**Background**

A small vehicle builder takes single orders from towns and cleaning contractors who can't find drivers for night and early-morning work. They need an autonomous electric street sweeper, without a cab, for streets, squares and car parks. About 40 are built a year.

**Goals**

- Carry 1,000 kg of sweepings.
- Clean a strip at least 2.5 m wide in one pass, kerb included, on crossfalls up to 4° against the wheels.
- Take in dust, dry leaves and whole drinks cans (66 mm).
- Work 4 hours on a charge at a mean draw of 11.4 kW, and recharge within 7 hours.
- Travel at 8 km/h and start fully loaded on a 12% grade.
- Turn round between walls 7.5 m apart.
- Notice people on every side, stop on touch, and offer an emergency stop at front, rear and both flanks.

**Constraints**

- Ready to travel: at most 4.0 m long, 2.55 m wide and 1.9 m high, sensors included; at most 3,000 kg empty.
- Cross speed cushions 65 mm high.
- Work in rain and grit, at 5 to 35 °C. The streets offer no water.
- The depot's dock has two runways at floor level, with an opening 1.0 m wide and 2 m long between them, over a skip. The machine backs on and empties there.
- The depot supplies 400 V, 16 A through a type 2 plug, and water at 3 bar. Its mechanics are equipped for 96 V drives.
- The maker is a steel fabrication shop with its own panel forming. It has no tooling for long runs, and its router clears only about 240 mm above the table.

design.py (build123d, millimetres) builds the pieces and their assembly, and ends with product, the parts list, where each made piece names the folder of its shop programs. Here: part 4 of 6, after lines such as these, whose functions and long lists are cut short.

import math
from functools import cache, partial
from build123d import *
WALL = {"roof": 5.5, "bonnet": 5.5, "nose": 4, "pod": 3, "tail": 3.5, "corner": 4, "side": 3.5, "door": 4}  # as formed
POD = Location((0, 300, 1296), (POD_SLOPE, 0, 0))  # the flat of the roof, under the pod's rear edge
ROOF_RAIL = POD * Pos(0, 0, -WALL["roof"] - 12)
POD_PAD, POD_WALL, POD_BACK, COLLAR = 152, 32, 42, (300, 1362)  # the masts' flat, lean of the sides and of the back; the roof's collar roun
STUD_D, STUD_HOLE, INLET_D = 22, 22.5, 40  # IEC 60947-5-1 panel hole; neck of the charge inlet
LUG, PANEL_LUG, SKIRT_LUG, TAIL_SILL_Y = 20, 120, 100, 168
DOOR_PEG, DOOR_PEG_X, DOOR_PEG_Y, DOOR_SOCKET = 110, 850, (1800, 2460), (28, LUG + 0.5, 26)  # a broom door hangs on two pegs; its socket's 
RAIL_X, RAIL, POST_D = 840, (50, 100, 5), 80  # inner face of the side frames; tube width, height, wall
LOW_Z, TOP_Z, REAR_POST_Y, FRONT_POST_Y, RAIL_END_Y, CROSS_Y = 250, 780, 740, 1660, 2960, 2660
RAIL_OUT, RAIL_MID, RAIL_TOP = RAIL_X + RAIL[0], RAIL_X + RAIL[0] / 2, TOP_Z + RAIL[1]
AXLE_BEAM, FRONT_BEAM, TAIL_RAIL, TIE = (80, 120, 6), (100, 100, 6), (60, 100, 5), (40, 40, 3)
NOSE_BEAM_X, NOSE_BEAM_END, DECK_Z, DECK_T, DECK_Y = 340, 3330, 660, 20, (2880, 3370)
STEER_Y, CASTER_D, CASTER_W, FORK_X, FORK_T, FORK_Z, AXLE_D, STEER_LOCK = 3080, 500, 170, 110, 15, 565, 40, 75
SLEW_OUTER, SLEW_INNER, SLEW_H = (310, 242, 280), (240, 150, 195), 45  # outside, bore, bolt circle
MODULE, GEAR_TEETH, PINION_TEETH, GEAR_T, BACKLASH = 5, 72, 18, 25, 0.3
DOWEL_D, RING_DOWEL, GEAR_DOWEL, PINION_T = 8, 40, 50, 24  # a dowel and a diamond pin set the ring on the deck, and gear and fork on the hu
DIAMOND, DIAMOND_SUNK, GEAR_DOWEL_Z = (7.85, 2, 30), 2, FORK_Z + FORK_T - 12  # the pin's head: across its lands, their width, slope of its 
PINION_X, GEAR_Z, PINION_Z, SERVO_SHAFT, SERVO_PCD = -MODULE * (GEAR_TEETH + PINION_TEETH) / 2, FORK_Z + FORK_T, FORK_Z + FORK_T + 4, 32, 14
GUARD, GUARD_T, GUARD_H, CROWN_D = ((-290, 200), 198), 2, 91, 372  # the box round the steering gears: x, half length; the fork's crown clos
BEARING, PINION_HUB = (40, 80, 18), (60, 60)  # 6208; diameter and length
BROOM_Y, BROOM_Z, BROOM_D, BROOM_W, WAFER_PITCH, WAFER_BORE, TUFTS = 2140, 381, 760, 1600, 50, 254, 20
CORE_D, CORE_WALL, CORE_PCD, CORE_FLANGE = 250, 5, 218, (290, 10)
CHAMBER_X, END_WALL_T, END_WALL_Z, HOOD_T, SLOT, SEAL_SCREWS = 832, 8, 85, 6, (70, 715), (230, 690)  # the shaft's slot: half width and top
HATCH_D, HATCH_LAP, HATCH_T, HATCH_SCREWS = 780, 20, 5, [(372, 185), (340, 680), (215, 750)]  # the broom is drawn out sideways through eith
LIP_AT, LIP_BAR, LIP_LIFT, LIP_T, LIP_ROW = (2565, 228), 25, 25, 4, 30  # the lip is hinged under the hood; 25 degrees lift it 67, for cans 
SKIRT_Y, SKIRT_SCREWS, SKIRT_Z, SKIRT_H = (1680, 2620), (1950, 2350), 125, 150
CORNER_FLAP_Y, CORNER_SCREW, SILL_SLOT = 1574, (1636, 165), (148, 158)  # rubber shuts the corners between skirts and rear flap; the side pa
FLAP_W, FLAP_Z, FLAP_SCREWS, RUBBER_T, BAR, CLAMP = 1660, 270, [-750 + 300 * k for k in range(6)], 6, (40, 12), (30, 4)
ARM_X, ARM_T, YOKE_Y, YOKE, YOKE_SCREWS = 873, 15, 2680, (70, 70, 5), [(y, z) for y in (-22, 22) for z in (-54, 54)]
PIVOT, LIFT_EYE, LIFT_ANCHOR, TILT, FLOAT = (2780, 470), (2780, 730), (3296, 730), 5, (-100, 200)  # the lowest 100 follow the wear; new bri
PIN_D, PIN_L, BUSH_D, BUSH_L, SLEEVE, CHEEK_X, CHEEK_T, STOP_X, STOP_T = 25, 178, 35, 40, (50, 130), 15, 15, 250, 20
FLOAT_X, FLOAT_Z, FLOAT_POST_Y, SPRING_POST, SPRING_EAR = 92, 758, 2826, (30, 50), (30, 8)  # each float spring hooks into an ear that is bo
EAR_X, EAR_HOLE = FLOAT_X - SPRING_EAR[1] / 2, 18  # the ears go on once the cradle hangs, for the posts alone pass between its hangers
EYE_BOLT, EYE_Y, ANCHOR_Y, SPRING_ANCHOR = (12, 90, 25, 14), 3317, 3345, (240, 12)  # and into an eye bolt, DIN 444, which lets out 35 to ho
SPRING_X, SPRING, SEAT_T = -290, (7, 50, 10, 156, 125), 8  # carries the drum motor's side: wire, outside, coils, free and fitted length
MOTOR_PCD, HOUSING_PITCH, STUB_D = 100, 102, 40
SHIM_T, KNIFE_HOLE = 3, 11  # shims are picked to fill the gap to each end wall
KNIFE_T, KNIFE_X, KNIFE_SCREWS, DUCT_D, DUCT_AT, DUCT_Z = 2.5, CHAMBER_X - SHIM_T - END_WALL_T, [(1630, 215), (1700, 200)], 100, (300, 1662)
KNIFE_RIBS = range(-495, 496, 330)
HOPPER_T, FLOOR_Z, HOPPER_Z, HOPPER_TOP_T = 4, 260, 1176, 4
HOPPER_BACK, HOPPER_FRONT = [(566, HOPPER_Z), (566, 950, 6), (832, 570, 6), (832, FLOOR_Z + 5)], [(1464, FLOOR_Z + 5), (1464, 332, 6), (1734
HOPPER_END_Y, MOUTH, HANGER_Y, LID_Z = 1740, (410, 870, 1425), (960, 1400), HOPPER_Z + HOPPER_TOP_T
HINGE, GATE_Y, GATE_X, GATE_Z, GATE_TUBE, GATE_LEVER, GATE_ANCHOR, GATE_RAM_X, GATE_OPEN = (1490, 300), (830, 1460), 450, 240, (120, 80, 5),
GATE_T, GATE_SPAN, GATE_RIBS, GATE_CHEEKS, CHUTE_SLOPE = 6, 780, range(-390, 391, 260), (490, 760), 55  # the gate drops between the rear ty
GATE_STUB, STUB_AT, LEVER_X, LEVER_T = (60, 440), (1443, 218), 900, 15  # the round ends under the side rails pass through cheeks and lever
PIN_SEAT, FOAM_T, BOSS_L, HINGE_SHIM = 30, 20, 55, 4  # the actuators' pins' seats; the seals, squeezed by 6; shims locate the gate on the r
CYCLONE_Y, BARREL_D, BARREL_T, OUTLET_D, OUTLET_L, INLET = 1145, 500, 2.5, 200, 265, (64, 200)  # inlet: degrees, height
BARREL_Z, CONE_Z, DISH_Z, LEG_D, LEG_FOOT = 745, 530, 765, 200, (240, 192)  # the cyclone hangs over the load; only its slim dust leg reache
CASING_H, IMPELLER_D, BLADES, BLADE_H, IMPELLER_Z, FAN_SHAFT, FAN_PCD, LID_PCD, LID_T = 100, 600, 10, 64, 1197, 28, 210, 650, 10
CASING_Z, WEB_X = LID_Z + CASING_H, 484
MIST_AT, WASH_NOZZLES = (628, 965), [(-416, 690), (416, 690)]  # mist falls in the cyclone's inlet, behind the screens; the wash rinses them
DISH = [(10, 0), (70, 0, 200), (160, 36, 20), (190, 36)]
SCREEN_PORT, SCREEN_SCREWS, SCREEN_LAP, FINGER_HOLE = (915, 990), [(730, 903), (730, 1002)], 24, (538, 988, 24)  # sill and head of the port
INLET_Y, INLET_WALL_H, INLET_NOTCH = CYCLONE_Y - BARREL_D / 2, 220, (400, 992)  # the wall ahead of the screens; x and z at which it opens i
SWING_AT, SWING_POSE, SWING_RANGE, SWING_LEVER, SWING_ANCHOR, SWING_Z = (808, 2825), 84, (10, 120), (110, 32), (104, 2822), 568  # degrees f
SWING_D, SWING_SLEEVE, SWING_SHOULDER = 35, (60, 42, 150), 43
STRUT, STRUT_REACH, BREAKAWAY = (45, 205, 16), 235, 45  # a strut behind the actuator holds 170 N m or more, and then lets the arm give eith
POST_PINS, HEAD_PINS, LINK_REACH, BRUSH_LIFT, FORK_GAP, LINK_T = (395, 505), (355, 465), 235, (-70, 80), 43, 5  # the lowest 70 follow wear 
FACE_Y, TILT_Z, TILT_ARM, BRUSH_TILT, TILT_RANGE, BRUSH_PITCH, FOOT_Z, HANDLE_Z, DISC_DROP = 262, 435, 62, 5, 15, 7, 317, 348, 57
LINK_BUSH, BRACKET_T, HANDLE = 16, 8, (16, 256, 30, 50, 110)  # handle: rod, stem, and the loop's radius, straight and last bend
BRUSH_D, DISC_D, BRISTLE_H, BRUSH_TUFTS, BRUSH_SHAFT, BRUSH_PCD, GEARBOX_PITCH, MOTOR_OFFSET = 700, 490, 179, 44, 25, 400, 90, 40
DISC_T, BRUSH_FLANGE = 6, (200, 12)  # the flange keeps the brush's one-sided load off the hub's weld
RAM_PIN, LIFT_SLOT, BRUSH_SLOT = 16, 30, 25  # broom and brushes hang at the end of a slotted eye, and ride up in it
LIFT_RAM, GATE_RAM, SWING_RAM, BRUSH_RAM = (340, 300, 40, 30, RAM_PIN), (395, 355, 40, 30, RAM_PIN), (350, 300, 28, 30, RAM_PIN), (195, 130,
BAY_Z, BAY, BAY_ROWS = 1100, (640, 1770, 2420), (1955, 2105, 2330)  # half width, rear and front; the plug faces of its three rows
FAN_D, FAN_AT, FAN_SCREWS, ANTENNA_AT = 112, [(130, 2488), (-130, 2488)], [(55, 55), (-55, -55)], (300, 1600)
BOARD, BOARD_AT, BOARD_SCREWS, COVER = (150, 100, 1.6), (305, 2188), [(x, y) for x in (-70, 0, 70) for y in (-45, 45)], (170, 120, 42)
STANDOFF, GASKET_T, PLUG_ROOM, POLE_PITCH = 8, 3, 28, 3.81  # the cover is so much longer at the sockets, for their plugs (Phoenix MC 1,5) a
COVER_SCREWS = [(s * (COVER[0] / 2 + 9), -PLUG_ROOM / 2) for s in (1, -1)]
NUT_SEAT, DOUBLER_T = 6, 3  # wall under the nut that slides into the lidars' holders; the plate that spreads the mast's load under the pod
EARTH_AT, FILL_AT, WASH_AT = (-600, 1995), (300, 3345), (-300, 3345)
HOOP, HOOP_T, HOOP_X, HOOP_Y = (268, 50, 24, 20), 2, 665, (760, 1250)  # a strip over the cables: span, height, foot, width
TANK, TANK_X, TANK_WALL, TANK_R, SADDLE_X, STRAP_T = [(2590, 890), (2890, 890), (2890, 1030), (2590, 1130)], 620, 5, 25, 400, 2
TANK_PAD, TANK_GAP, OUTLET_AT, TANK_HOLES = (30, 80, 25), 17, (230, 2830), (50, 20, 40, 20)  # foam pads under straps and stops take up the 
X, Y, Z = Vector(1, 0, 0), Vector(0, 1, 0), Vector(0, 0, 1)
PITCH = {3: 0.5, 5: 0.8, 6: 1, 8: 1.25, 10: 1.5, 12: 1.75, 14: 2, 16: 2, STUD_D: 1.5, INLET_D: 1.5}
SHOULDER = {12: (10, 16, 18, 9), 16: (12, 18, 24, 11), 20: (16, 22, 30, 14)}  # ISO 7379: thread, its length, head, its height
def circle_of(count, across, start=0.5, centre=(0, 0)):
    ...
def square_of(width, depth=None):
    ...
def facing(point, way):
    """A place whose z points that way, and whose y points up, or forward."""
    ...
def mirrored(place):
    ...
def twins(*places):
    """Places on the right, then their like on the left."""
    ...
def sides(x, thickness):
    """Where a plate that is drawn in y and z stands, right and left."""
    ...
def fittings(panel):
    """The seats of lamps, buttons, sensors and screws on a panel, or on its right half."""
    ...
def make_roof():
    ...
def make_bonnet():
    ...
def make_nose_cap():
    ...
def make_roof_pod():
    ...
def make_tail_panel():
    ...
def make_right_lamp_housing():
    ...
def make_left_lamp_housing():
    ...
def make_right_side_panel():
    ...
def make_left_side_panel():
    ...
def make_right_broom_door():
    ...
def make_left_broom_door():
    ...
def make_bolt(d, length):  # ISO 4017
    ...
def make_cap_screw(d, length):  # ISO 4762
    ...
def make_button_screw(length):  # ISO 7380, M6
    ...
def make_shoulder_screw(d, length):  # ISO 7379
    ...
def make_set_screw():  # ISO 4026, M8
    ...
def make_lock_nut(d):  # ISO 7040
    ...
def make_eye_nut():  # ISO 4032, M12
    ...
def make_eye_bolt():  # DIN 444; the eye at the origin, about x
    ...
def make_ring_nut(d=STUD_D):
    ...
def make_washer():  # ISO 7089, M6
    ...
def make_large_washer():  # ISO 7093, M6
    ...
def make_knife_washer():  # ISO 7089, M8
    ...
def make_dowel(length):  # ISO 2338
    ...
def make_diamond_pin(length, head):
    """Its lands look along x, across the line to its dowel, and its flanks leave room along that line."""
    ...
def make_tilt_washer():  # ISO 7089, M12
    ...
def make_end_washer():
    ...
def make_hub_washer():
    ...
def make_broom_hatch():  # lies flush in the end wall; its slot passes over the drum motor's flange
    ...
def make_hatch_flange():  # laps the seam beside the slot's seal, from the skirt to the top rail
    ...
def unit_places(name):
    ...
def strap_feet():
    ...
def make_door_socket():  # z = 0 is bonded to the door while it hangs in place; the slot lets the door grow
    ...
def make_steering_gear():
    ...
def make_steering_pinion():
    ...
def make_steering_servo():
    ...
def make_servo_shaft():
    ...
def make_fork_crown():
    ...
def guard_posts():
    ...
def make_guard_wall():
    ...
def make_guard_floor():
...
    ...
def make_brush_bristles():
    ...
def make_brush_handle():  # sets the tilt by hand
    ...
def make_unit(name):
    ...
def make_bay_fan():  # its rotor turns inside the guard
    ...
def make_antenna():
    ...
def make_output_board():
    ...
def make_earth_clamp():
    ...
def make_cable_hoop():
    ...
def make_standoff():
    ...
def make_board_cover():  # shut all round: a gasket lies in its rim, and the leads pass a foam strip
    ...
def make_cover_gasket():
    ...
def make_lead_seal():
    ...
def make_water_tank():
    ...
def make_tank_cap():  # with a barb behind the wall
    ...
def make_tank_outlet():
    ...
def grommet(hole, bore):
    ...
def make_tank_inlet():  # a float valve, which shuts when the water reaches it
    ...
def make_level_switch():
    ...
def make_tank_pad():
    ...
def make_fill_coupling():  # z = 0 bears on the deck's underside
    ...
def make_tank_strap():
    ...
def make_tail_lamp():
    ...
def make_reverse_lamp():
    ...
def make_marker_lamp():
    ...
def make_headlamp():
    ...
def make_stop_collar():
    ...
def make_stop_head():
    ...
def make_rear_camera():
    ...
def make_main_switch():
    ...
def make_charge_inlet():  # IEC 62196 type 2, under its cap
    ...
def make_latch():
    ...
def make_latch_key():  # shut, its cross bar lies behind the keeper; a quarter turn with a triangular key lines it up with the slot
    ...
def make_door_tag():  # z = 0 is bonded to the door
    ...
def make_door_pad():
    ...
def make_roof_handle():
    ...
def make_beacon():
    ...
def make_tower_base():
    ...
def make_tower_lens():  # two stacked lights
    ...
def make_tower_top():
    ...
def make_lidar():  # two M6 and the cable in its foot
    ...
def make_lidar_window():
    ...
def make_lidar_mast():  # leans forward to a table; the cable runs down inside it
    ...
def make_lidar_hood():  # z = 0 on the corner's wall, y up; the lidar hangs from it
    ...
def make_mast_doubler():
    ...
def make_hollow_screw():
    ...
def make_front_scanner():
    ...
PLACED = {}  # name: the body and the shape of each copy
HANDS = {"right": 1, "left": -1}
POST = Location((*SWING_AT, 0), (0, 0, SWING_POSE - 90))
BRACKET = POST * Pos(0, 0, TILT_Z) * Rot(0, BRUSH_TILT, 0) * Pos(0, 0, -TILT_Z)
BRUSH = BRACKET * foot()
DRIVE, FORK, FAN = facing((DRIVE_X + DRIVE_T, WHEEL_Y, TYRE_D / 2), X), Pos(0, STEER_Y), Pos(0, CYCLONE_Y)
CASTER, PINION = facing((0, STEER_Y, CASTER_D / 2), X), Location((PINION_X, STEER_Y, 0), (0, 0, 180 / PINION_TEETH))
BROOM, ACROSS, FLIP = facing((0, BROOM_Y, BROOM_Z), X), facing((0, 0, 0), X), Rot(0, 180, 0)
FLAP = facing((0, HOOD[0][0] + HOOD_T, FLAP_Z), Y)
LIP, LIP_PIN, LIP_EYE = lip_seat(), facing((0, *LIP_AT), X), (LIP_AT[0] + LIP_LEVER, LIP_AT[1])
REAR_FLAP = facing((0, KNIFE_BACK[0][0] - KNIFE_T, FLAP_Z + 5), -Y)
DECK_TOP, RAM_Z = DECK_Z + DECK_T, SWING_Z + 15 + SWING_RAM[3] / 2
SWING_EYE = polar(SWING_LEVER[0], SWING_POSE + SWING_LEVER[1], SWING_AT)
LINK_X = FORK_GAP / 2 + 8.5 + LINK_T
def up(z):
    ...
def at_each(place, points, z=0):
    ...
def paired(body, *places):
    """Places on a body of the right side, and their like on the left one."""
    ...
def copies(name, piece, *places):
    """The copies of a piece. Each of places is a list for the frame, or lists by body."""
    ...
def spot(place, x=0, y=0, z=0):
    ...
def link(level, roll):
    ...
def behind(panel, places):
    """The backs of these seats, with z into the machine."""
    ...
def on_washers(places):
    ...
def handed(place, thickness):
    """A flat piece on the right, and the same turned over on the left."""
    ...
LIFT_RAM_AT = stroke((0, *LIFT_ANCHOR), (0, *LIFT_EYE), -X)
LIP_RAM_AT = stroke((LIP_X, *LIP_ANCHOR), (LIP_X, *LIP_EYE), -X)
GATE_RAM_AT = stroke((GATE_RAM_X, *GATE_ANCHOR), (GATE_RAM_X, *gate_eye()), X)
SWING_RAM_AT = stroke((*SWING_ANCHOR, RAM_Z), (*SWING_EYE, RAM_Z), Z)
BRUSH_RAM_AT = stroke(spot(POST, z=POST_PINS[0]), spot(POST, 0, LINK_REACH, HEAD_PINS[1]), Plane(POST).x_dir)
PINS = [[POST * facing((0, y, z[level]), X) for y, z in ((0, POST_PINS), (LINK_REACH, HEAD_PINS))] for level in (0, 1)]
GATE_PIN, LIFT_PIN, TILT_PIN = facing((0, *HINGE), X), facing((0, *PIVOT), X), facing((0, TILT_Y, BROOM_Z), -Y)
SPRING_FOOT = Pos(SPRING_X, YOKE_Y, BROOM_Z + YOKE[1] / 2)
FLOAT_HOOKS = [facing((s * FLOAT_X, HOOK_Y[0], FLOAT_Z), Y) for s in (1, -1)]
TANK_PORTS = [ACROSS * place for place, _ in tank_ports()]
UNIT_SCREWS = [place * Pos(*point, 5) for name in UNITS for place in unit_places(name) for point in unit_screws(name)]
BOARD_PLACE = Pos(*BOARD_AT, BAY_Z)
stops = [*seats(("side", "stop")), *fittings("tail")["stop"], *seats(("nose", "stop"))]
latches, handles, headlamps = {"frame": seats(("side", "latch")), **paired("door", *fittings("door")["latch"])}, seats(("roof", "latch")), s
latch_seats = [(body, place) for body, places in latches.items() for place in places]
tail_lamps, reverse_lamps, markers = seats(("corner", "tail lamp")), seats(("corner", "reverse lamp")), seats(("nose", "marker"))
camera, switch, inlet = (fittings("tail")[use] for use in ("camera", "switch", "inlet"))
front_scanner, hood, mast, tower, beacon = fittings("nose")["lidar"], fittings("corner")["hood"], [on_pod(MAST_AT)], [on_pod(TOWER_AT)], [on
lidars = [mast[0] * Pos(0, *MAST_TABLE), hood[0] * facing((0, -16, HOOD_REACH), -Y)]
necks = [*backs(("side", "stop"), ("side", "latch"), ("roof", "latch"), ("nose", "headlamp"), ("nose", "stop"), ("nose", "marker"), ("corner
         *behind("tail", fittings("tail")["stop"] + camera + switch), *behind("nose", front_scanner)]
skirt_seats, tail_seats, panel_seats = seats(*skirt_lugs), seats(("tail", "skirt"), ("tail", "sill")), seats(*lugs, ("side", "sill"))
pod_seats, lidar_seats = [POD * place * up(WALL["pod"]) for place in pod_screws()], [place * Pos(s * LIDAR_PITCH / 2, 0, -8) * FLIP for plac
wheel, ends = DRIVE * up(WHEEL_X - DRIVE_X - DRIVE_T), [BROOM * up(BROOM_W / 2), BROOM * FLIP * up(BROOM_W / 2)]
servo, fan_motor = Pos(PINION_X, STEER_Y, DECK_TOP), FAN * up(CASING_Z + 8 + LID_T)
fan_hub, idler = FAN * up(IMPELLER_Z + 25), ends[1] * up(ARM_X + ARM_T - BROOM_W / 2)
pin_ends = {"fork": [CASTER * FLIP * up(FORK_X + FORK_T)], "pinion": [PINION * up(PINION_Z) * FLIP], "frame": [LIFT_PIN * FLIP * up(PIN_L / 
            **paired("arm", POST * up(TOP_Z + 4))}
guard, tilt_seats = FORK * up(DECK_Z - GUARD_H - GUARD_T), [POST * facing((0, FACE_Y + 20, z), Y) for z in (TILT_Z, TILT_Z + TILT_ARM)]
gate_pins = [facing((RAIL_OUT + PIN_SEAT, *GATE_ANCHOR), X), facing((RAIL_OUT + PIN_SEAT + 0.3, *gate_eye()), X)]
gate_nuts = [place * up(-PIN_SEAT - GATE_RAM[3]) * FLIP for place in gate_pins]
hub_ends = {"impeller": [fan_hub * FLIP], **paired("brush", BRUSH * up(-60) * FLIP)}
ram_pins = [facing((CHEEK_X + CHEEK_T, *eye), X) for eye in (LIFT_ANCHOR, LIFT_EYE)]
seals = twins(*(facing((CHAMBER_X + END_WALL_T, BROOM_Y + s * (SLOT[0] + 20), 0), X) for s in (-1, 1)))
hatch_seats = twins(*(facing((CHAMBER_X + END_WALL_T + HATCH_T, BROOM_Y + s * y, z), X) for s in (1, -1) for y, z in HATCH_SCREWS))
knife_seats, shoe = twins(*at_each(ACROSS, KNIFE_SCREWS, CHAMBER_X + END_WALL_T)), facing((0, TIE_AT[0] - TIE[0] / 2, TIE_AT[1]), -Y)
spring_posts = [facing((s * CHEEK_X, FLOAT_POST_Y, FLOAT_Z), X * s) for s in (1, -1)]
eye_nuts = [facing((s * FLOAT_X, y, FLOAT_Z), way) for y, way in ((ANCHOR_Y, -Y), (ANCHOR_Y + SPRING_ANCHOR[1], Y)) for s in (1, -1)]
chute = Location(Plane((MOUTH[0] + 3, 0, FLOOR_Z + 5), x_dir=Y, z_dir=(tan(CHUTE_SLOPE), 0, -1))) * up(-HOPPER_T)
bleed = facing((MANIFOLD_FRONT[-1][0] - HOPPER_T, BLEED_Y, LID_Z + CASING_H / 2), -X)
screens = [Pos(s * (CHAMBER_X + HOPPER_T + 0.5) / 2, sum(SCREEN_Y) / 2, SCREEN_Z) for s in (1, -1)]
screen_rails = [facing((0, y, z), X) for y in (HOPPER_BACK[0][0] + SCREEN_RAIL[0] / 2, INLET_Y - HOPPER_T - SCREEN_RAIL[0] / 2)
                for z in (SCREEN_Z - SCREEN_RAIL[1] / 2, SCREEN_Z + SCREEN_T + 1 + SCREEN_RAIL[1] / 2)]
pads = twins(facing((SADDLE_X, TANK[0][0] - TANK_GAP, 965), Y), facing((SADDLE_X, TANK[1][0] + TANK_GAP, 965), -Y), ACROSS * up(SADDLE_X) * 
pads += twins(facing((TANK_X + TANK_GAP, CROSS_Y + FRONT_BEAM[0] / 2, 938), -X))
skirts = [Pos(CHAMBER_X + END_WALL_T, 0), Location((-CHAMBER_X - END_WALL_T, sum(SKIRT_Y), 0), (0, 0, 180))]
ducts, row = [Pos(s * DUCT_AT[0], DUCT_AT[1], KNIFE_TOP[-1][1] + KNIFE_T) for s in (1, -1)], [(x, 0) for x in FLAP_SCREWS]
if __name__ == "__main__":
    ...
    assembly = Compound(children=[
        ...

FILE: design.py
        *copies("Ring diamond pin", make_diamond_pin(RING_DOWEL, RING_DOWEL - DECK_T), [place * FLIP for place in at_each(FORK, circle_of(2, SLEW_OUTER[2])[1:], DECK_TOP)]),  # Ring diamond pin
        *copies("Steering gear", make_steering_gear(), {"fork": [FORK * up(GEAR_Z)]}),  # Steering gear
        *copies("Gear dowel", make_dowel(GEAR_DOWEL), {"fork": at_each(FORK, circle_of(2, SLEW_INNER[2])[:1], GEAR_DOWEL_Z)}),  # Gear dowel
        *copies("Gear diamond pin", make_diamond_pin(GEAR_DOWEL, GEAR_DOWEL_Z + GEAR_DOWEL - GEAR_Z - GEAR_T), {"fork": at_each(FORK, circle_of(2, SLEW_INNER[2])[1:], GEAR_DOWEL_Z)}),  # Gear diamond pin
        *copies("Fork crown", make_fork_crown(), {"fork": [FORK * up(FORK_Z)]}),  # Fork crown
        *copies("Guard post", make_guard_post(), [place * FLIP for place in at_each(FORK, guard_posts(), DECK_Z)]),  # Guard post
        *copies("Guard floor", make_guard_floor(), [guard]),  # Guard floor
        *copies("Guard wall", make_guard_wall(), [guard * up(GUARD_T + GUARD_H / 2) * turn for turn in (Location(), Location((sum(GUARD[0]), 0, 0), (0, 0, 180)))]),  # Guard wall
        *copies("Guard screw", make_button_screw(12), [place * FLIP for place in at_each(guard, guard_posts())]),  # Guard screw
        *copies("Fork leg", make_fork_leg(), {"fork": [Pos(0, STEER_Y, CASTER_D / 2) * place for place in sides(FORK_X, FORK_T)]}),  # Fork leg
        *copies("Fork rib", make_fork_rib(), {"fork": [facing((0, STEER_Y + s * 112, FORK_Z), Y * s) for s in (1, -1)]}),  # Fork rib
        *copies("Fork bolt", make_bolt(12, 60), {"fork": at_each(FORK * up(FORK_Z) * FLIP, circle_of(8, SLEW_INNER[2]))}),  # Fork bolt
        *copies("Steering servo", make_steering_servo(), [servo]),  # Steering servo
        *copies("Servo shaft", make_servo_shaft(), {"pinion": [PINION * up(DECK_TOP)]}),  # Servo shaft
        *copies("Servo bolt", make_bolt(10, 30), at_each(servo, circle_of(4, SERVO_PCD), 14)),  # Servo bolt
        *copies("Steering pinion", make_steering_pinion(), {"pinion": [PINION * up(PINION_Z)]}),  # Steering pinion
        *copies("Front wheel", make_front_wheel(), {"front wheel": [CASTER]}),  # Front wheel
        *copies("Bearing outer", make_bearing_outer(), {"front wheel": twins(CASTER * up(CASTER_W / 2 - 5 - BEARING[2]))}),  # Bearing outer
        *copies("Bearing inner", make_bearing_inner(), {"fork": twins(CASTER * up(CASTER_W / 2 - 5 - BEARING[2]))}),  # Bearing inner
        *copies("Bearing spacer", make_bearing_spacer(), {"fork": [CASTER * up(5 + BEARING[2] - CASTER_W / 2)]}),  # Bearing spacer
        *copies("Axle spacer", make_axle_spacer(), {"fork": twins(CASTER * up(CASTER_W / 2 - 5))}),  # Axle spacer
        *copies("Front axle", make_front_axle(), {"fork": [CASTER * up(FORK_X + FORK_T) * FLIP]}),  # Front axle
        *copies("End washer", make_end_washer(), pin_ends),  # End washer
        *copies("End bolt", make_bolt(12, 25), {body: [place * up(5) for place in places] for body, places in pin_ends.items()}),  # End bolt
        *copies("Pivot sleeve", make_pivot_sleeve(), {"cradle": [LIFT_PIN * up(-SLEEVE[1] / 2)], "yoke": [TILT_PIN * up(-SLEEVE[1] / 2)]}),  # Pivot sleeve
        *copies("Pivot bush", make_pivot_bush(), {body: [pin * turn * up(-SLEEVE[1] / 2) for turn in (Location(), FLIP)] for body, pin in (("cradle", LIFT_PIN), ("yoke", TILT_PIN))}),  # Pivot bush
        *copies("Pivot pin", make_pivot_pin(), {body: [pin * up(PIN_L / 2) * FLIP] for body, pin in (("frame", LIFT_PIN), ("cradle", TILT_PIN))}),  # Pivot pin
        *copies("Cradle cheek", make_cradle_cheek(), {"cradle": [Pos(0, *PIVOT) * place for place in sides(CHEEK_X, CHEEK_T)]}),  # Cradle cheek
        *copies("Cradle plate", make_cradle_plate(), {"cradle": [TILT_PIN * turn * up(PIN_L / 2 - 20) for turn in (Location(), FLIP)]}),  # Cradle plate
        *copies("Tilt stop", make_tilt_stop(), {"cradle": [facing((0, YOKE_Y, stop_level()), X)]}),  # Tilt stop
        *copies("Spring seat", make_spring_seat(), {"cradle": [facing((0, YOKE_Y, 0), -Y)]}),  # Spring seat
        *copies("Spring peg", make_spring_peg(), {"yoke": [SPRING_FOOT], "cradle": [SPRING_FOOT * up(SPRING[4]) * FLIP]}),  # Spring peg
        *copies("Balance spring", make_balance_spring(), {"yoke": [SPRING_FOOT]}),  # Balance spring
        *copies("Yoke tube", make_yoke_tube(), {"yoke": [facing((ARM_T - ARM_X, YOKE_Y, BROOM_Z), X)]}),  # Yoke tube
        *copies("Yoke flange", make_yoke_flange(), {"yoke": [Pos(0, YOKE_Y, BROOM_Z) * place for place in sides(ARM_X - ARM_T, ARM_T)]}),  # Yoke flange
        *copies("Drive arm", make_drive_arm(), {"yoke": [BROOM * up(ARM_X)]}),  # Drive arm
        *copies("Idler arm", make_idler_arm(), {"yoke": [BROOM * up(-ARM_X - ARM_T)]}),  # Idler arm
        *copies("Arm bolt", make_bolt(12, 30), {"yoke": [*twins(*at_each(facing((ARM_X + ARM_T, YOKE_Y, BROOM_Z), X), YOKE_SCREWS)), *at_each(BROOM, circle_of(4, MOTOR_PCD), ARM_X + ARM_T)]}),  # Arm bolt
        *copies("Bearing housing", make_bearing_housing(), {"yoke": [idler]}),  # Bearing housing
        *copies("Bearing insert", make_bearing_insert(), {"broom": [idler * up(2)]}),  # Bearing insert
        *copies("Set screw", make_set_screw(), {"broom": [idler * facing((STUB_D / 2 + 8, 0, 43), X)]}),  # Set screw
        *copies("Housing bolt", make_bolt(14, 30), {"yoke": at_each(idler, square_of(HOUSING_PITCH), 15)}),  # Housing bolt
        *copies("Broom motor", make_broom_motor(), {"yoke": ends[:1]}),  # Broom motor
        *copies("Broom drum", make_broom_drum(), {"broom": ends[:1]}),  # Broom drum
        *copies("Broom core", make_broom_core(), {"broom": [BROOM * up(-BROOM_W / 2)]}),  # Broom core
        *copies("Drive bar", make_drive_bar(), {"broom": [BROOM * Rot(0, 0, turn) * Pos(CORE_D / 2, 0, -BROOM_W / 2) for turn in (0, 180)]}),  # Drive bar
        *copies("Core ring", make_core_ring(), {"broom": [end * up(-12) for end in ends]}),  # Core ring
        *copies("Wafer", make_wafer(), {"broom": [BROOM * up(z) for z in range(-BROOM_W // 2, BROOM_W // 2, WAFER_PITCH)]}),  # Wafer

        *copies("Idler flange", make_idler_flange(), {"broom": ends[1:]}),  # Idler flange
        *copies("Broom stub", make_broom_stub(), {"broom": [ends[1] * up(CORE_FLANGE[1])]}),  # Broom stub
        *copies("Core bolt", make_bolt(8, 20), {"broom": [place for end in ends for place in at_each(end, circle_of(6, CORE_PCD), CORE_FLANGE[1])]}),  # Core bolt
        *copies("Lift actuator", ram_case(LIFT_RAM), {"lift case": LIFT_RAM_AT[:1]}),  # Lift actuator
        *copies("Lift rod", ram_rod(LIFT_RAM, LIFT_SLOT), {"lift rod": LIFT_RAM_AT[1:]}),  # Lift rod
        *copies("Lift slider", ram_slider(LIFT_RAM), {"lift slider": LIFT_RAM_AT[1:]}),  # Lift slider
        *copies("Lift screw", make_shoulder_screw(16, 60), {"frame": ram_pins[:1], "cradle": ram_pins[1:]}),  # Lift screw
        *copies("Lift nut", make_lock_nut(12), {"frame": [mirrored(ram_pins[0])], "cradle": [mirrored(ram_pins[1])]}),  # Lift nut
        *copies("Spring post", make_spring_post(), {"cradle": spring_posts}),  # Spring post
        *copies("Ear spacer", make_ear_spacer(), {"cradle": [place * up(SPRING_POST[1]) for place in spring_posts]}),  # Ear spacer
        *copies("Spring ear", make_spring_ear(), {"cradle": [Pos(0, FLOAT_POST_Y, FLOAT_Z) * place for place in sides(EAR_X, SPRING_EAR[1])]}),  # Spring ear
        *copies("Ear bolt", make_bolt(16, 50), {"cradle": [place * up(EAR_X + SPRING_EAR[1] - CHEEK_X) for place in spring_posts]}),  # Ear bolt
        *copies("Eye bolt", make_eye_bolt(), [facing((s * FLOAT_X, EYE_Y, FLOAT_Z), -Y) for s in (1, -1)]),  # Eye bolt
        *copies("Eye nut", make_eye_nut(), eye_nuts),  # Eye nut
        *copies("Float spring", make_float_spring(), FLOAT_HOOKS),  # Float spring
        *copies("Broom hatch", make_broom_hatch(), [Pos(0, BROOM_Y) * place for place in sides(CHAMBER_X, END_WALL_T)]),  # Broom hatch
        *copies("Hatch flange", make_hatch_flange(), [Pos(0, BROOM_Y) * place * turn for place in sides(CHAMBER_X + END_WALL_T, HATCH_T) for turn in (Location(), up(HATCH_T) * FLIP)]),  # Hatch flange
        *copies("Hatch bolt", make_bolt(8, 12), hatch_seats),  # Hatch bolt
        *copies("Slot seal", make_slot_seal(), [Pos(0, BROOM_Y) * place * turn for place in sides(CHAMBER_X + END_WALL_T, 3) for turn in (Location(), up(3) * FLIP)]),  # Slot seal
        *copies("Seal clamp", make_seal_clamp(), [place * up(3) for place in seals]),  # Seal clamp
        *copies("Seal screw", make_button_screw(12), [place * Pos(0, z, 6) for place in seals for z in SEAL_SCREWS]),  # Seal screw
        *copies("Side skirt", make_side_skirt(), skirts),  # Side skirt
        *copies("Corner flap", make_corner_flap(), sides(CHAMBER_X + END_WALL_T, RUBBER_T)),  # Corner flap
        *copies("Skirt clamp", make_skirt_clamp(), sides(CHAMBER_X + END_WALL_T + 6, 6)),  # Skirt clamp
        *copies("Skirt bolt", make_bolt(8, 20), twins(*at_each(ACROSS, [CORNER_SCREW, *((y, SKIRT_Z) for y in SKIRT_SCREWS)], CHAMBER_X + END_WALL_T + 12))),  # Skirt bolt
        *copies("Flap", make_flap(), [FLAP * up(BAR[1])]),  # Flap
        *copies("Rear flap", make_rear_flap(), [REAR_FLAP * up(BAR[1])]),  # Rear flap
        *copies("Ground lip", make_ground_lip(), {"lip": [LIP * up(BAR[1])]}),  # Ground lip
        *copies("Flap clamp", make_flap_clamp(), *({body: [place * up(BAR[1] + RUBBER_T)]} for body, place in (("frame", FLAP), ("lip", LIP), ("frame", REAR_FLAP)))),  # Flap clamp
        *copies("Flap bolt", make_bolt(8, 20), at_each(FLAP, row, BAR[1] + RUBBER_T + CLAMP[1])),  # Flap bolt
        *copies("Lip bolt", make_bolt(8, 20), *({body: at_each(place, row, BAR[1] + RUBBER_T + CLAMP[1])} for body, place in (("lip", LIP), ("frame", REAR_FLAP)))),  # Lip bolt
        *copies("Knife front", make_knife_front(), [ACROSS]),  # Knife front
        *copies("Knife back", make_knife_back(), [ACROSS]),  # Knife back
        *copies("Knife end", make_knife_end(), sides(KNIFE_X, END_WALL_T)),  # Knife end
        *copies("Knife rib", make_knife_rib(), [ACROSS * up(x - KNIFE_T / 2) for x in KNIFE_RIBS]),  # Knife rib
        *copies("Knife bar", make_knife_bar(), [REAR_FLAP]),  # Knife bar
        *copies("Knife neck", make_knife_neck(), ducts),  # Knife neck
        *copies("Duct hose", make_duct_hose(), [place * up(8) for place in ducts]),  # Duct hose
        *copies("Hose clamp", make_hose_clamp(), [place * up(z) * Rot(0, 0, -90) for place in ducts for z in (16, 78)]),  # Hose clamp
        *copies("Knife shim", make_knife_shim(), sides(KNIFE_X + END_WALL_T, SHIM_T)),  # Knife shim
        *copies("Knife washer", make_knife_washer(), knife_seats),  # Knife washer
        *copies("Knife bolt", make_bolt(8, 20), on_washers(knife_seats)),  # Knife bolt
        *copies("Gate plate", make_gate_plate(), {"gate": [up(GATE_Z)]}),  # Gate plate
        *copies("Gate tube", make_gate_tube(), {"gate": [facing((-GATE_SPAN, sum(tube_edges()) / 2, GATE_Z - GATE_TUBE[1] / 2), X)]}),  # Gate tube
        *copies("Gate stub", make_gate_stub(), {"gate": twins(facing((LEVER_X + LEVER_T + 6 - GATE_STUB[1], *STUB_AT), X))}),  # Gate stub
        *copies("Gate cheek", make_gate_cheek(), {"gate": [place for x in GATE_CHEEKS for place in sides(x, 10)]}),  # Gate cheek
        *copies("Lever boss", make_lever_boss(), {"gate": twins(gate_pins[1] * up(-PIN_SEAT))}),  # Lever boss
        *copies("Gate rib", make_gate_rib(), {"gate": [facing((x, GATE_Y[0] + 10, GATE_Z - TIE[1] / 2), Y) for x in GATE_RIBS]}),  # Gate rib
        *copies("Gate lever", make_gate_lever(), {"gate": [Pos(0, *HINGE) * place for place in sides(LEVER_X, LEVER_T)]}),  # Gate lever
        *copies("Gate bush", make_gate_bush(), {"gate": twins(GATE_PIN * up(LEVER_X + LEVER_T) * FLIP)}),  # Gate bush
        *copies("Gate seal", make_gate_seal(), [up(FLOOR_Z - FOAM_T)]),  # Gate seal
        *copies("Barrel seal", make_barrel_seal(), [FAN * up(FLOOR_Z - FOAM_T)]),  # Barrel seal
        *copies("Hinge screw", make_shoulder_screw(20, 25), twins(GATE_PIN * up(RAIL_X + BOSS_L + 25))),  # Hinge screw
        *copies("Hinge shim", make_hinge_shim(), [GATE_PIN * up(x) for x in (LEVER_X - 0.5 - HINGE_SHIM, LEVER_X + LEVER_T + 0.5)]),  # Hinge shim
        *copies("Gate actuator", ram_case(GATE_RAM), paired("gate case", GATE_RAM_AT[0])),  # Gate actuator
        *copies("Gate rod", ram_rod(GATE_RAM), paired("gate rod", GATE_RAM_AT[1])),  # Gate rod
        *copies("Gate screw", make_shoulder_screw(16, 60), twins(gate_pins[0]), {"gate": twins(gate_pins[1])}),  # Gate screw
        *copies("Gate nut", make_lock_nut(12), twins(gate_nuts[0]), {"gate": twins(gate_nuts[1])}),  # Gate nut
        *copies("Hopper roof", make_hopper_roof(), [up(HOPPER_Z)]),  # Hopper roof
        *copies("Hopper side", make_hopper_side(), sides(CHAMBER_X, HOPPER_T)),  # Hopper side
        *copies("Hopper back", make_hopper_back(), [ACROSS]),  # Hopper back
        *copies("Hopper front", make_hopper_front(), [ACROSS]),  # Hopper front
        *copies("Hopper header", make_hopper_header(), [facing((0, HOPPER_END_Y, 0), -Y)]),  # Hopper header
        *copies("Hopper rim", make_hopper_rim(), [up(FLOOR_Z)]),  # Hopper rim
        *copies("Chute", make_chute(), [chute, mirrored(chute) * up(HOPPER_T) * FLIP]),  # Chute
        *copies("Chute cap", make_chute_cap(), handed(facing((CHAMBER_X, HOPPER_FRONT[2][0] + HOPPER_T, HOPPER_FRONT[2][1]), -Y), HOPPER_T)),  # Chute cap
        *copies("Hopper hanger", make_hopper_hanger(), [facing((0, y, 0), -Y * s) for s in (1, -1) for y in HANGER_Y]),  # Hopper hanger
        *copies("Hopper bolt", make_bolt(12, 20), twins(*(Pos(RAIL_MID + 4, y, RAIL_TOP + 21) for y in HANGER_Y))),  # Hopper bolt
        *copies("Return duct", make_return_duct(), twins(Pos(*DUCT_AT, DUCT_Z))),  # Return duct
        *copies("Outlet tube", make_outlet_tube(), [FAN * up(IMPELLER_Z - 2 - OUTLET_L)]),  # Outlet tube
        *copies("Cyclone barrel", make_cyclone_barrel(), [FAN * up(BARREL_Z) * Rot(0, 0, 90)]),  # Cyclone barrel
        *copies("Dust leg", make_dust_leg(), [FAN * up(FLOOR_Z + 5)]),  # Dust leg
        *copies("Barrel flange", make_barrel_flange(), [FAN * up(FLOOR_Z)]),  # Barrel flange
        *copies("Inlet wall", make_inlet_wall(), [facing((0, INLET_Y, 0), -Y)]),  # Inlet wall
        *copies("Inlet baffle", make_inlet_baffle(), [facing((0, CYCLONE_Y + inlet_corner()[1], HOPPER_Z), -Y)]),  # Inlet baffle
        *copies("Inlet floor", make_inlet_floor(), [FAN * up(HOPPER_Z - INLET[1] - HOPPER_T)]),  # Inlet floor
        *copies("Screen rail", make_screen_rail(), screen_rails),  # Screen rail
        *copies("Inlet screen", make_inlet_screen(), screens),  # Inlet screen
        *copies("Screen cover", make_screen_cover(), sides(CHAMBER_X + HOPPER_T, HOPPER_T)),  # Screen cover
        *copies("Screen screw", make_button_screw(12), twins(*at_each(ACROSS, SCREEN_SCREWS, CHAMBER_X + 2 * HOPPER_T))),  # Screen screw
        *copies("Cyclone cone", make_cyclone_cone(), [FAN * up(CONE_Z)]),  # Cyclone cone
        *copies("Cyclone dish", make_cyclone_dish(), [FAN * up(DISH_Z)]),  # Cyclone dish
        *copies("Dish stay", make_dish_stay(), [FAN * up(DISH_Z + DISH[-1][1]) * Rot(0, 0, turn) for turn in (0, 120, 240)]),  # Dish stay
        *copies("Scroll", make_scroll(), [up(LID_Z + CASING_H / 2)]),  # Scroll
        *copies("Manifold front", make_manifold_front(), [up(LID_Z + CASING_H / 2)]),  # Manifold front
        *copies("Manifold back", make_manifold_back(), [up(LID_Z + CASING_H / 2)]),  # Manifold back
        *copies("Casing top", make_casing_top(), [up(CASING_Z)]),  # Casing top
        *copies("Bleed filter", make_bleed_filter(), [bleed]),  # Bleed filter
        *copies("Filter neck", make_filter_neck(), [bleed]),  # Filter neck
        *copies("Antenna", make_antenna(), [Pos(*ANTENNA_AT, CASING_Z + 8)]),  # Antenna
        *copies("Roof web", make_roof_web(), sides(WEB_X, 4)),  # Roof web
        *copies("Roof rail", make_roof_rail(), handed(ROOF_RAIL, 12)),  # Roof rail
        *copies("Mist nozzle", make_nozzle(1.5), [Pos(*MIST_AT, LID_Z)]),  # Mist nozzle
        *copies("Wash nozzle", make_nozzle(3), at_each(Location(), WASH_NOZZLES, LID_Z)),  # Wash nozzle
        *copies("Cable hoop", make_cable_hoop(), [Pos(s * HOOP_X, y, LID_Z) * Location(Plane.XZ) for s in (1, -1) for y in HOOP_Y]),  # Cable hoop
        *copies("Motor plate", make_motor_plate(), [FAN * up(CASING_Z + 8)]),  # Motor plate
        *copies("Plate bolt", make_bolt(8, 20), at_each(fan_motor, circle_of(8, LID_PCD))),  # Plate bolt
        *copies("Blower motor", make_blower_motor(), [fan_motor]),  # Blower motor
        *copies("Blower shaft", make_blower_shaft(), {"impeller": [fan_motor]}),  # Blower shaft
        *copies("Blower bolt", make_bolt(10, 25), at_each(fan_motor, circle_of(4, FAN_PCD), 12)),  # Blower bolt
        *copies("Impeller hub", make_impeller_hub(), {"impeller": [fan_hub]}),  # Impeller hub
        *copies("Impeller flange", make_impeller_flange(), {"impeller": [FAN * up(IMPELLER_Z + 3 + BLADE_H + 4)]}),  # Impeller flange
        *copies("Impeller disc", make_impeller_disc(), {"impeller": [FAN * up(IMPELLER_Z + 3 + BLADE_H)]}),  # Impeller disc
        *copies("Impeller shroud", make_impeller_shroud(), {"impeller": [FAN * up(IMPELLER_Z)]}),  # Impeller shroud
        *copies("Impeller blade", make_impeller_blade(), {"impeller": [FAN * Rot(0, 0, 360 * k / BLADES) * Pos(110, 0, IMPELLER_Z + 3) * Rot(0, 0, -40) * Rot(90, 0, 0) for k in range(BLADES)]}),  # Impeller blade
        *copies("Hub washer", make_hub_washer(), hub_ends),  # Hub washer
        *copies("Hub bolt", make_bolt(8, 25), {body: [place * up(4) for place in places] for body, places in hub_ends.items()}),  # Hub bolt
        *copies("Swing bush", make_swing_bush(), twins(Pos(*SWING_AT, TOP_Z - SWING_SLEEVE[2]), Pos(*SWING_AT, TOP_Z) * FLIP)),  # Swing bush
        *copies("Swing lever", make_swing_lever(), paired("arm", POST * up(SWING_Z) * Rot(0, 0, SWING_LEVER[1]))),  # Swing lever
        *copies("Swing shaft", make_swing_shaft(), paired("arm", POST * up(SWING_Z + 15))),  # Swing shaft
        *copies("Post cheek", make_post_cheek(), paired("arm", *(POST * place for place in twins(facing((FORK_GAP / 2, 0, 0), X))))),  # Post cheek
        *copies("Swing actuator", ram_case(SWING_RAM, tapped=True), paired("swing case", SWING_RAM_AT[0] * Pos(0, STRUT_REACH))),  # Swing actuator
        *copies("Swing rod", ram_rod(SWING_RAM), paired("swing rod", SWING_RAM_AT[1])),  # Swing rod
        *copies("Swing strut", make_swing_strut(), paired("swing strut", SWING_RAM_AT[0])),  # Swing strut
        *copies("Strut rod", make_strut_rod(), paired("swing case", SWING_RAM_AT[0])),  # Strut rod
        *copies("Swing screw", make_shoulder_screw(16, 30), twins(Pos(*SWING_ANCHOR, SWING_Z + 15) * FLIP), paired("arm", Pos(*SWING_EYE, RAM_Z + SWING_RAM[3] / 2))),  # Swing screw
        *copies("Brush link", make_brush_link(), paired("lower link", link(0, 180)), paired("upper link", link(1, 0))),  # Brush link
        *copies("Link bush", make_link_bush(), *(paired(body, *(pins[end] * turn * up(FORK_GAP / 2 + 8) * FLIP for pins in PINS for turn in (Location(), FLIP))) for end, body in enumerate(("arm", "head")))),  # Link bush
        *copies("Link screw", make_shoulder_screw(12, 70), *(paired(body, *(pin * up(LINK_X) for pin in pins)) for body, pins in zip(("lower link", "upper link"), PINS))),  # Link screw
        *copies("Link nut", make_lock_nut(10), *(paired(body, *(pin * FLIP * up(LINK_X) for pin in pins)) for body, pins in zip(("lower link", "upper link"), PINS))),  # Link nut
        *copies("Brush actuator", ram_case(BRUSH_RAM, BRUSH_SLOT), paired("brush case", BRUSH_RAM_AT[0])),  # Brush actuator
        *copies("Brush rod", ram_rod(BRUSH_RAM), paired("brush rod", BRUSH_RAM_AT[1])),  # Brush rod
        *copies("Brush slider", ram_slider(BRUSH_RAM), paired("brush slider", BRUSH_RAM_AT[0])),  # Brush slider
        *copies("Head cheek", make_head_cheek(), {f"{hand} head": [arm * place for place in sides(FORK_GAP / 2, 8)] for hand, arm in zip(HANDS, twins(POST))}),  # Head cheek
        *copies("Head face", make_head_face(), paired("head", POST * facing((0, FACE_Y, 0), Y))),  # Head face
        *copies("Tilt washer", make_tilt_washer(), paired("head", *tilt_seats)),  # Tilt washer
        *copies("Tilt bolt", make_bolt(12, 25), paired("head", *(place * up(2.5) for place in tilt_seats))),  # Tilt bolt
        *copies("Motor bracket", make_motor_bracket(), {f"{hand} bracket": [place * ACROSS] for hand, place in zip(HANDS, twins(BRACKET))}),  # Motor bracket
        *copies("Brush handle", make_brush_handle(), {f"{hand} bracket": [place * Pos(0, FACE_Y + 20 + HANDLE[0] / 2, HANDLE_Z) * Rot(0, 0, 90 - 90 * s) * Rot(-100 * s, 0, 0)] for (hand, s), place in zip(HANDS.items(), twins(BRACKET))}),  # Brush handle
        *copies("Brush gearbox", make_brush_gearbox(), paired("bracket", BRUSH * up(8))),  # Brush gearbox
        *copies("Brush motor", make_brush_motor(), paired("bracket", BRUSH * Pos(0, MOTOR_OFFSET, 8))),  # Brush motor
        *copies("Brush shaft", make_brush_shaft(), paired("brush", BRUSH)),  # Brush shaft
        *copies("Gearbox bolt", make_bolt(8, 20), paired("bracket", *at_each(BRUSH * FLIP, square_of(GEARBOX_PITCH)))),  # Gearbox bolt
        *copies("Brush hub", make_brush_hub(), paired("brush", BRUSH * up(-60))),  # Brush hub
        *copies("Brush flange", make_brush_flange(), paired("brush", BRUSH * up(DISC_T - DISC_DROP))),  # Brush flange
        *copies("Brush disc", make_brush_disc(), paired("brush", BRUSH * up(-DISC_DROP))),  # Brush disc
        *copies("Brush block", make_brush_block(), paired("brush", BRUSH * up(-DISC_DROP - 22))),  # Brush block
        *copies("Brush bristles", make_brush_bristles(), paired("brush", BRUSH * up(-DISC_DROP - 22))),  # Brush bristles
        *copies("Brush bolt", make_bolt(8, 25), paired("brush", *at_each(BRUSH, circle_of(4, BRUSH_PCD), DISC_T - DISC_DROP))),  # Brush bolt
        *copies("Inverter", make_unit("Inverter"), unit_places("Inverter")),  # Inverter
        *copies("Power box", make_unit("Power box"), unit_places("Power box")),  # Power box
        *copies("Converter", make_unit("Converter"), unit_places("Converter")),  # Converter
        *copies("Fuse box", make_unit("Fuse box"), unit_places("Fuse box")),  # Fuse box
        *copies("Charger", make_unit("Charger"), unit_places("Charger")),  # Charger
        *copies("Servo drive", make_unit("Servo drive"), unit_places("Servo drive")),  # Servo drive
        *copies("Computer", make_unit("Computer"), unit_places("Computer")),  # Computer
        *copies("Safety controller", make_unit("Safety controller"), unit_places("Safety controller")),  # Safety controller
        *copies("Buffer battery", make_unit("Buffer battery"), unit_places("Buffer battery")),  # Buffer battery
        *copies("Actuator driver", make_unit("Actuator driver"), unit_places("Actuator driver")),  # Actuator driver
        *copies("Pump", make_unit("Pump"), unit_places("Pump")),  # Pump
        *copies("Cooler", make_unit("Cooler"), unit_places("Cooler")),  # Cooler
        *copies("Router", make_unit("Router"), unit_places("Router")),  # Router
        *copies("Bay fan", make_bay_fan(), at_each(Location(), FAN_AT, BAY_Z)),  # Bay fan
        *copies("Standoff", make_standoff(), at_each(BOARD_PLACE, BOARD_SCREWS)),  # Standoff
        *copies("Output board", make_output_board(), [BOARD_PLACE * up(STANDOFF)]),  # Output board
        *copies("Board screw", make_cap_screw(3, 6), at_each(BOARD_PLACE, BOARD_SCREWS, STANDOFF + BOARD[2])),  # Board screw
        *copies("Board cover", make_board_cover(), [BOARD_PLACE]),  # Board cover
        *copies("Cover gasket", make_cover_gasket(), [BOARD_PLACE]),  # Cover gasket
        *copies("Lead seal", make_lead_seal(), [BOARD_PLACE * facing((0, -COVER[1] / 2 - PLUG_ROOM, 0), -Y)]),  # Lead seal
        *copies("Unit screw", make_button_screw(12), UNIT_SCREWS, at_each(BOARD_PLACE, COVER_SCREWS, 5), *(at_each(Pos(*at), FAN_SCREWS, BAY_Z + 5) for at in FAN_AT), [Pos(*EARTH_AT, BAY_Z + 5)]),  # Unit screw
        *copies("Earth clamp", make_earth_clamp(), [Pos(*EARTH_AT, BAY_Z)]),  # Earth clamp
        *copies("Water tank", make_water_tank(), [ACROSS]),  # Water tank
        *copies("Tank cap", make_tank_cap(), TANK_PORTS[:1]),  # Tank cap
        *copies("Tank outlet", make_tank_outlet(), TANK_PORTS[1:2]),  # Tank outlet
        *copies("Tank inlet", make_tank_inlet(), TANK_PORTS[2:3]),  # Tank inlet
        *copies("Level switch", make_level_switch(), TANK_PORTS[3:]),  # Level switch
        *copies("Valve grommet", grommet(TANK_HOLES[2], 30), TANK_PORTS[2:3]),  # Valve grommet
        *copies("Switch grommet", grommet(TANK_HOLES[3], 12), TANK_PORTS[3:]),  # Switch grommet
        *copies("Tank pad", make_tank_pad(), pads),  # Tank pad
        *copies("Fill coupling", make_fill_coupling(), [Pos(*FILL_AT, DECK_Z) * FLIP]),  # Fill coupling
        *copies("Wash coupling", make_fill_coupling(), [Pos(*WASH_AT, DECK_Z) * FLIP]),  # Wash coupling
        *copies("Tank strap", make_tank_strap(), [ACROSS * up(s * SADDLE_X) for s in (1, -1)]),  # Tank strap
        *copies("Strap bolt", make_bolt(8, 12), twins(*(Pos(SADDLE_X, y, TANK[0][1] + 2) for y in strap_feet()))),  # Strap bolt
        *copies("Roof", make_roof(), [Location()]),  # Roof
        *copies("Bonnet", make_bonnet(), [Location()]),  # Bonnet
        *copies("Nose cap", make_nose_cap(), [Location()]),  # Nose cap
        *copies("Roof pod", make_roof_pod(), [POD]),  # Roof pod
        *copies("Tail panel", make_tail_panel(), [Location()]),  # Tail panel
        *copies("Right lamp housing", make_right_lamp_housing(), [Location()]),  # Right lamp housing
        *copies("Left lamp housing", make_left_lamp_housing(), [Location()]),  # Left lamp housing
        *copies("Right side panel", make_right_side_panel(), [Location()]),  # Right side panel
        *copies("Left side panel", make_left_side_panel(), [Location()]),  # Left side panel
        *copies("Right broom door", make_right_broom_door(), {"right door": [Location()]}),  # Right broom door
        *copies("Left broom door", make_left_broom_door(), {"left door": [Location()]}),  # Left broom door
        *copies("Door socket", make_door_socket(), paired("door", *(place * up(0.03) for place in behind("door", fittings("door")["socket"])))),  # Door socket

        *copies("Door tag", make_door_tag(), paired("door", *(place * up(0.03) for place in behind("door", fittings("door")["tag"])))),  # Door tag
        *copies("Door pad", make_door_pad(), paired("door", *fittings("door")["pad"])),  # Door pad
        *copies("Skirt washer", make_large_washer(), skirt_seats),  # Skirt washer
        *copies("Skirt screw", make_button_screw(16), on_washers(skirt_seats)),  # Skirt screw
        *copies("Tail washer", make_large_washer(), tail_seats),  # Tail washer
        *copies("Tail screw", make_button_screw(16), on_washers(tail_seats)),  # Tail screw
        *copies("Panel washer", make_large_washer(), panel_seats),  # Panel washer
        *copies("Panel screw", make_button_screw(16), on_washers(panel_seats)),  # Panel screw
        *copies("Pod washer", make_large_washer(), pod_seats),  # Pod washer
        *copies("Pod screw", make_button_screw(20), on_washers(pod_seats)),  # Pod screw
        *copies("Stop collar", make_stop_collar(), stops),  # Stop collar
        *copies("Stop head", make_stop_head(), stops),  # Stop head
        *copies("Latch", make_latch(), latches),  # Latch
        *copies("Latch key", make_latch_key(), {f"latch {k + 1}": [place] for k, (_, place) in enumerate(latch_seats)}),  # Latch key
        *copies("Roof handle", make_roof_handle(), handles),  # Roof handle
        *copies("Headlamp", make_headlamp(), headlamps),  # Headlamp
        *copies("Tail lamp", make_tail_lamp(), tail_lamps),  # Tail lamp
        *copies("Reverse lamp", make_reverse_lamp(), reverse_lamps),  # Reverse lamp
        *copies("Marker lamp", make_marker_lamp(), markers),  # Marker lamp
        *copies("Rear camera", make_rear_camera(), camera),  # Rear camera
        *copies("Main switch", make_main_switch(), switch),  # Main switch
        *copies("Charge inlet", make_charge_inlet(), inlet),  # Charge inlet
        *copies("Front scanner", make_front_scanner(), front_scanner),  # Front scanner
        *copies("Tower base", make_tower_base(), tower),  # Tower base
        *copies("Tower lens", make_tower_lens(), tower),  # Tower lens
        *copies("Tower top", make_tower_top(), tower),  # Tower top
        *copies("Beacon", make_beacon(), beacon),  # Beacon
        *copies("Ring nut", make_ring_nut(), [place * up(0.05) for place in necks], behind("pod", tower), [place * up(DOUBLER_T) for place in behind("pod", beacon)], paired("door", *(place * up(0.05) for place in behind("door", fittings("door")["latch"])))),  # Ring nut
        *copies("Mast doubler", make_mast_doubler(), [POD * up(POD_PAD - WALL["pod"] - DOUBLER_T)]),  # Mast doubler
        *copies("Inlet nut", make_ring_nut(INLET_D), behind("tail", inlet)),  # Inlet nut
        *copies("Lidar mast", make_lidar_mast(), mast),  # Lidar mast
        *copies("Lidar hood", make_lidar_hood(), hood),  # Lidar hood
        *copies("Holder nut", make_ring_nut(), [place * up(NUT_SEAT) * Rot(0, 0, 90) for place in mast + hood]),  # Holder nut
        *copies("Hollow screw", make_hollow_screw(), [place * up(DOUBLER_T) for place in behind("pod", mast)], behind("corner", hood)),  # Hollow screw
        *copies("Lidar", make_lidar(), lidars),  # Lidar
        *copies("Lidar window", make_lidar_window(), [place * up(18) for place in lidars]),  # Lidar window
        *copies("Lidar washer", make_washer(), lidar_seats),  # Lidar washer
        *copies("Lidar screw", make_cap_screw(6, 16), on_washers(lidar_seats)),  # Lidar screw
    ])

    # ------------------------------------------------------------ product
    def names(*kinds, on=None):
        """The copies of these pieces, or those on bodies whose name begins so."""
        return [f"{kind}-{k + 1}" for kind in kinds for k, (body, _) in enumerate(PLACED[kind]) if on is None or body.startswith(on)]

    def one(kind, on):
        return names(kind, on=on)[0]

    def shape_of(copy):
        kind, number = copy.rsplit("-", 1)
        return PLACED[kind][int(number) - 1][1]

    @cache
    def bounds(copy):
        return shape_of(copy).bounding_box(optimal=False)

    def meet(a, b):
        return all(p - 0.6 < s and r - 0.6 < q for p, q, r, s in zip(bounds(a).min, bounds(a).max, bounds(b).min, bounds(b).max))

    def joined(how, table):
        """A join wherever a copy of a key meets a copy of one of its pieces."""
        return [[a, b, how] for kind, others in table.items() for a in names(kind) for b in names(*others.split(", ")) if meet(a, b)]

    OWN, BACK, OUT, IN = "its own z", "against its own z", "from its side", "from the middle"

    def put(kinds, way=OWN, travel=60, on=None, only=slice(None)):
        """Steps for the copies of these pieces: one step for all that come the same way."""
        steps = {}
        for copy in names(*kinds.split(", "), on=on)[only]:
            axis, side = Plane(shape_of(copy).location).z_dir, X * math.copysign(1, bounds(copy).center().X)
            vector = {OWN: axis, BACK: -axis, OUT: side, IN: -side}[way] if isinstance(way, str) else way
            steps.setdefault(tuple(round(v, 4) for v in vector), []).append(copy)
        return [{"put": group, "from": list(vector), "travel": travel} for vector, group in steps.items()]

    def singly(kind, way, travel, **which):
        return [{**step, "put": [copy]} for step in put(kind, way, travel, **which) for copy in step["put"]]

    def aside(name, steps, way, travel):
        """A group that is built on the bench, and the step that fits it."""
        return [{"group": name, "steps": [step for run in steps for step in run]}, {"put": [f"@{name}"], "from": list(way), "travel": travel}]

    def made(material, finish, kinds):
        return {kind: {"folder": kind.lower().replace(" ", "_"), "material": material, "finish": finish} for kind in kinds.split(", ")}

    def standard(table):
        return {kind: {"bought": size} for size, kinds in table.items() for kind in kinds.split(", ")}

    def thread(d, points, start, end, male=False):
        return [{"male": male, "d": d, "pitch": PITCH[d], "from": [*p, start], "to": [*p, end]} for p in points]

    def unit(name, material, parts):
        """The parts of a bought unit: finish, grams and threads of each."""
        return {kind: {"bought": name, "material": material, "finish": finish, "grams": grams, **({"threads": threads[0]} if threads else {})} for kind, (finish, grams, *threads) in parts.items()}

    def shoulder_screw(kind, d, length, grams):
        return unit(f"ISO 7379 shoulder screw {d} x {length}", "steel", {kind: ("blackened steel", grams, thread(SHOULDER[d][0], CENTRE, -length, -length - SHOULDER[d][1], True))})

    def hinge(name, on, moves, at, axis, span=None, **more):
        return {"name": name, "type": "hinge", "on": on, "moves": moves, "at": list(at), "axis": list(axis), **({"range": list(span)} if span else {}), **more}

    def slide(name, on, moves, at, axis, span, **more):
        return {"name": name, "type": "slide", "on": on, "moves": moves, "at": list(at), "axis": list(axis), "range": list(span), **more}

    def actuator(name, on, far, places, part, *slides):
        """The hinge of an actuator's first part, the slides of its other parts one on the next, and the pin that closes its loop."""
        rear, front = map(Plane, places)
        chain = [hinge(f"{name} eye", on, f"{name} {part}", rear.origin, rear.x_dir, (-30, 30))]
        for k, (joint, moves, span, *holds) in enumerate(slides, 1):
            chain.append(slide(f"{name} {joint}", f"{name} {part}", f"{name} {moves}", (front if k == len(slides) else rear).origin, rear.y_dir, span, **({"holds_by": holds[0]} if holds else {})))
            part = moves
        return chain, {"between": [f"{name} {part}", far], "at": list(front.origin), "axis": list(rear.x_dir)}

    def drive(joint, fixed, moving, rated, peak, speed, brake=False):
        return {"joint": joint, "by": [fixed, moving], "rated": rated, "peak": peak, "speed": speed, "brake": brake}

    CENTRE, BLACK, GREY, STEEL = [(0, 0)], "black paint", "dark grey paint", "structural steel S355"
    NECK, ram_back = thread(STUD_D, CENTRE, 0, -20, True), strut_shoulder() - STRUT_REACH
    arm_z, reach = BROOM_Z - PIVOT[1], math.hypot(PIVOT[0] - BROOM_Y, BROOM_Z - PIVOT[1])
    broom_range = [round(math.degrees(math.asin(arm_z / reach) - math.asin((arm_z + rise) / reach)), 1) for rise in FLOAT[::-1]]
    droop = HEAD_PINS[0] - POST_PINS[0]
    brush_range = [round(math.degrees(math.asin((droop + rise) / link_length()) - math.asin(droop / link_length())), 1) for rise in BRUSH_LIFT]
    actuators = [actuator("lift", "frame", "cradle", LIFT_RAM_AT, "case", ("stroke", "rod", (-100, 50)), ("slot", "slider", (-LIFT_SLOT, 0), "load")),
                 actuator("lip", "frame", "lip", LIP_RAM_AT, "case", ("stroke", "rod", (-5, 145)))]
    joints = [hinge("steering", "frame", "fork", (0, STEER_Y, DECK_Z), Z, (-STEER_LOCK, STEER_LOCK)), hinge("steering pinion", "frame", "pinion", (PINION_X, STEER_Y, DECK_Z), Z),
              hinge("front wheel", "fork", "front wheel", CASTER.position, X), hinge("broom float", "frame", "cradle", (0, *PIVOT), X, broom_range, after={"lift slot": 0}),
              hinge("broom tilt", "cradle", "yoke", TILT_PIN.position, Y, (-TILT, TILT), holds_by="load", after={"broom float": -9, "lift slot": 0}),  # the road's camber tilts it; a level floor wants it raised first
              hinge("broom", "yoke", "broom", BROOM.position, X), hinge("blower", "frame", "impeller", (0, CYCLONE_Y, CASING_Z), Z), hinge("lip", "frame", "lip", (0, *LIP_AT), X, (-LIP_LIFT, 0)),
              hinge("gate", "frame", "gate", (0, *HINGE), X, (0, GATE_OPEN)),  # it is emptied on a dock, backed onto two runways with a skip below them; on a level floor the gate opens 18 degrees, for washing out
              *(hinge(f"latch {k + 1}", body, f"latch {k + 1}", place.position, Plane(place).z_dir, (0, 90), holds_by=[f"Latch-{k + 1}", f"Latch key-{k + 1}"]) for k, (body, place) in enumerate(latch_seats))]
    # Rated torques are the motors' through their gears, and the actuators' thrust on their shortest arm. An actuator has no brake: its screw locks itself
    drives = [drive("steering", "Steering servo-1", "Servo shaft-1", 215, 600, 45, True), drive("broom float", "Lift actuator-1", "Lift rod-1", 1900, 2500, 3, True),
              drive("broom", "Broom motor-1", "Broom drum-1", 110, 250, 2280), drive("blower", "Blower motor-1", "Blower shaft-1", 15, 30, 16800), drive("lip", "Lip actuator-1", "Lip rod-1", 95, 125, 13, True),
              drive("gate", "Gate actuator-1", "Gate rod-1", 6000, 7500, 2, True)]  # both actuators, over the first 30 degrees, where the load lies on it; 3800 wide open
    loops = []
    for hand, s in HANDS.items():
        side = (lambda place: place) if s > 0 else mirrored
        post, pin, brush = Plane(side(POST)), lambda level, end: side(PINS[level][end]).position, Plane(side(BRUSH))
        joints += [hinge(f"{hand} wheel", "frame", f"{hand} wheel", side(DRIVE).position, X),
                   hinge(f"{hand} swing", "frame", f"{hand} arm", spot(side(POST), z=TOP_Z - SWING_SLEEVE[2]), Z * s, [angle - SWING_POSE for angle in SWING_RANGE], after={f"{hand} swing breakaway": 0}),
                   hinge(f"{hand} brush lift", f"{hand} arm", f"{hand} lower link", pin(0, 0), post.x_dir, brush_range, after={f"{hand} brush slot": 0}),  # it swings under the nose's skirt while low
                   hinge(f"{hand} upper link", f"{hand} arm", f"{hand} upper link", pin(1, 0), post.x_dir, brush_range),
                   hinge(f"{hand} head", f"{hand} lower link", f"{hand} head", pin(0, 1), -post.x_dir, brush_range),
                   hinge(f"{hand} brush tilt", f"{hand} head", f"{hand} bracket", spot(side(POST), 0, FACE_Y + 12, TILT_Z), post.y_dir * s, (-TILT_RANGE - BRUSH_TILT, TILT_RANGE - BRUSH_TILT),
                         holds_by=[one("Head face", hand), one("Motor bracket", hand)], after={f"{hand} brush lift": 12, f"{hand} brush slot": 0}),
                   hinge(f"{hand} brush", f"{hand} bracket", f"{hand} brush", brush.origin, brush.z_dir * s),
                   slide(f"{hand} door", "frame", f"{hand} door", (s * (DOOR_PEG_X + DOOR_PEG), DOOR_PEG_Y[0], TOP_Z - LUG / 2), X * s, (0, 80), comes_out=True,
                         after={f"latch {k}": 90 for k in (4 - s, 5 - s)}, holds_by=[f"Latch key-{4 - s}", f"Front keeper-{1 + (s < 0)}"])]
        actuators += [actuator(f"{hand} gate", "frame", "gate", map(side, GATE_RAM_AT), "case", ("stroke", "rod", (-280, 20))),
                      actuator(f"{hand} swing", "frame", f"{hand} arm", map(side, SWING_RAM_AT), "strut",
                               ("breakaway", "case", (-BREAKAWAY, BREAKAWAY), [one("Swing strut", hand), one("Strut rod", hand)]), ("stroke", "rod", (-65, 135))),
                      actuator(f"{hand} brush", f"{hand} lower link", f"{hand} upper link", map(side, BRUSH_RAM_AT), "slider", ("slot", "case", (0, BRUSH_SLOT), "load"), ("stroke", "rod", (-35, 40)))]
        loops.append({"between": [f"{hand} upper link", f"{hand} head"], "at": list(pin(1, 1)), "axis": list(post.x_dir)})
        drives += [drive(f"{hand} wheel", f"Wheel drive-{1 + (s < 0)}", one("Wheel hub", hand), 430, 900, 612, True),
                   drive(f"{hand} swing", one("Swing actuator", hand), one("Swing rod", hand), 85, 130, 25, True),
                   drive(f"{hand} brush lift", one("Brush actuator", hand), one("Brush rod", hand), 150, 200, 8, True),
                   drive(f"{hand} brush", one("Brush gearbox", hand), one("Brush shaft", hand), 40, 90, 720)]
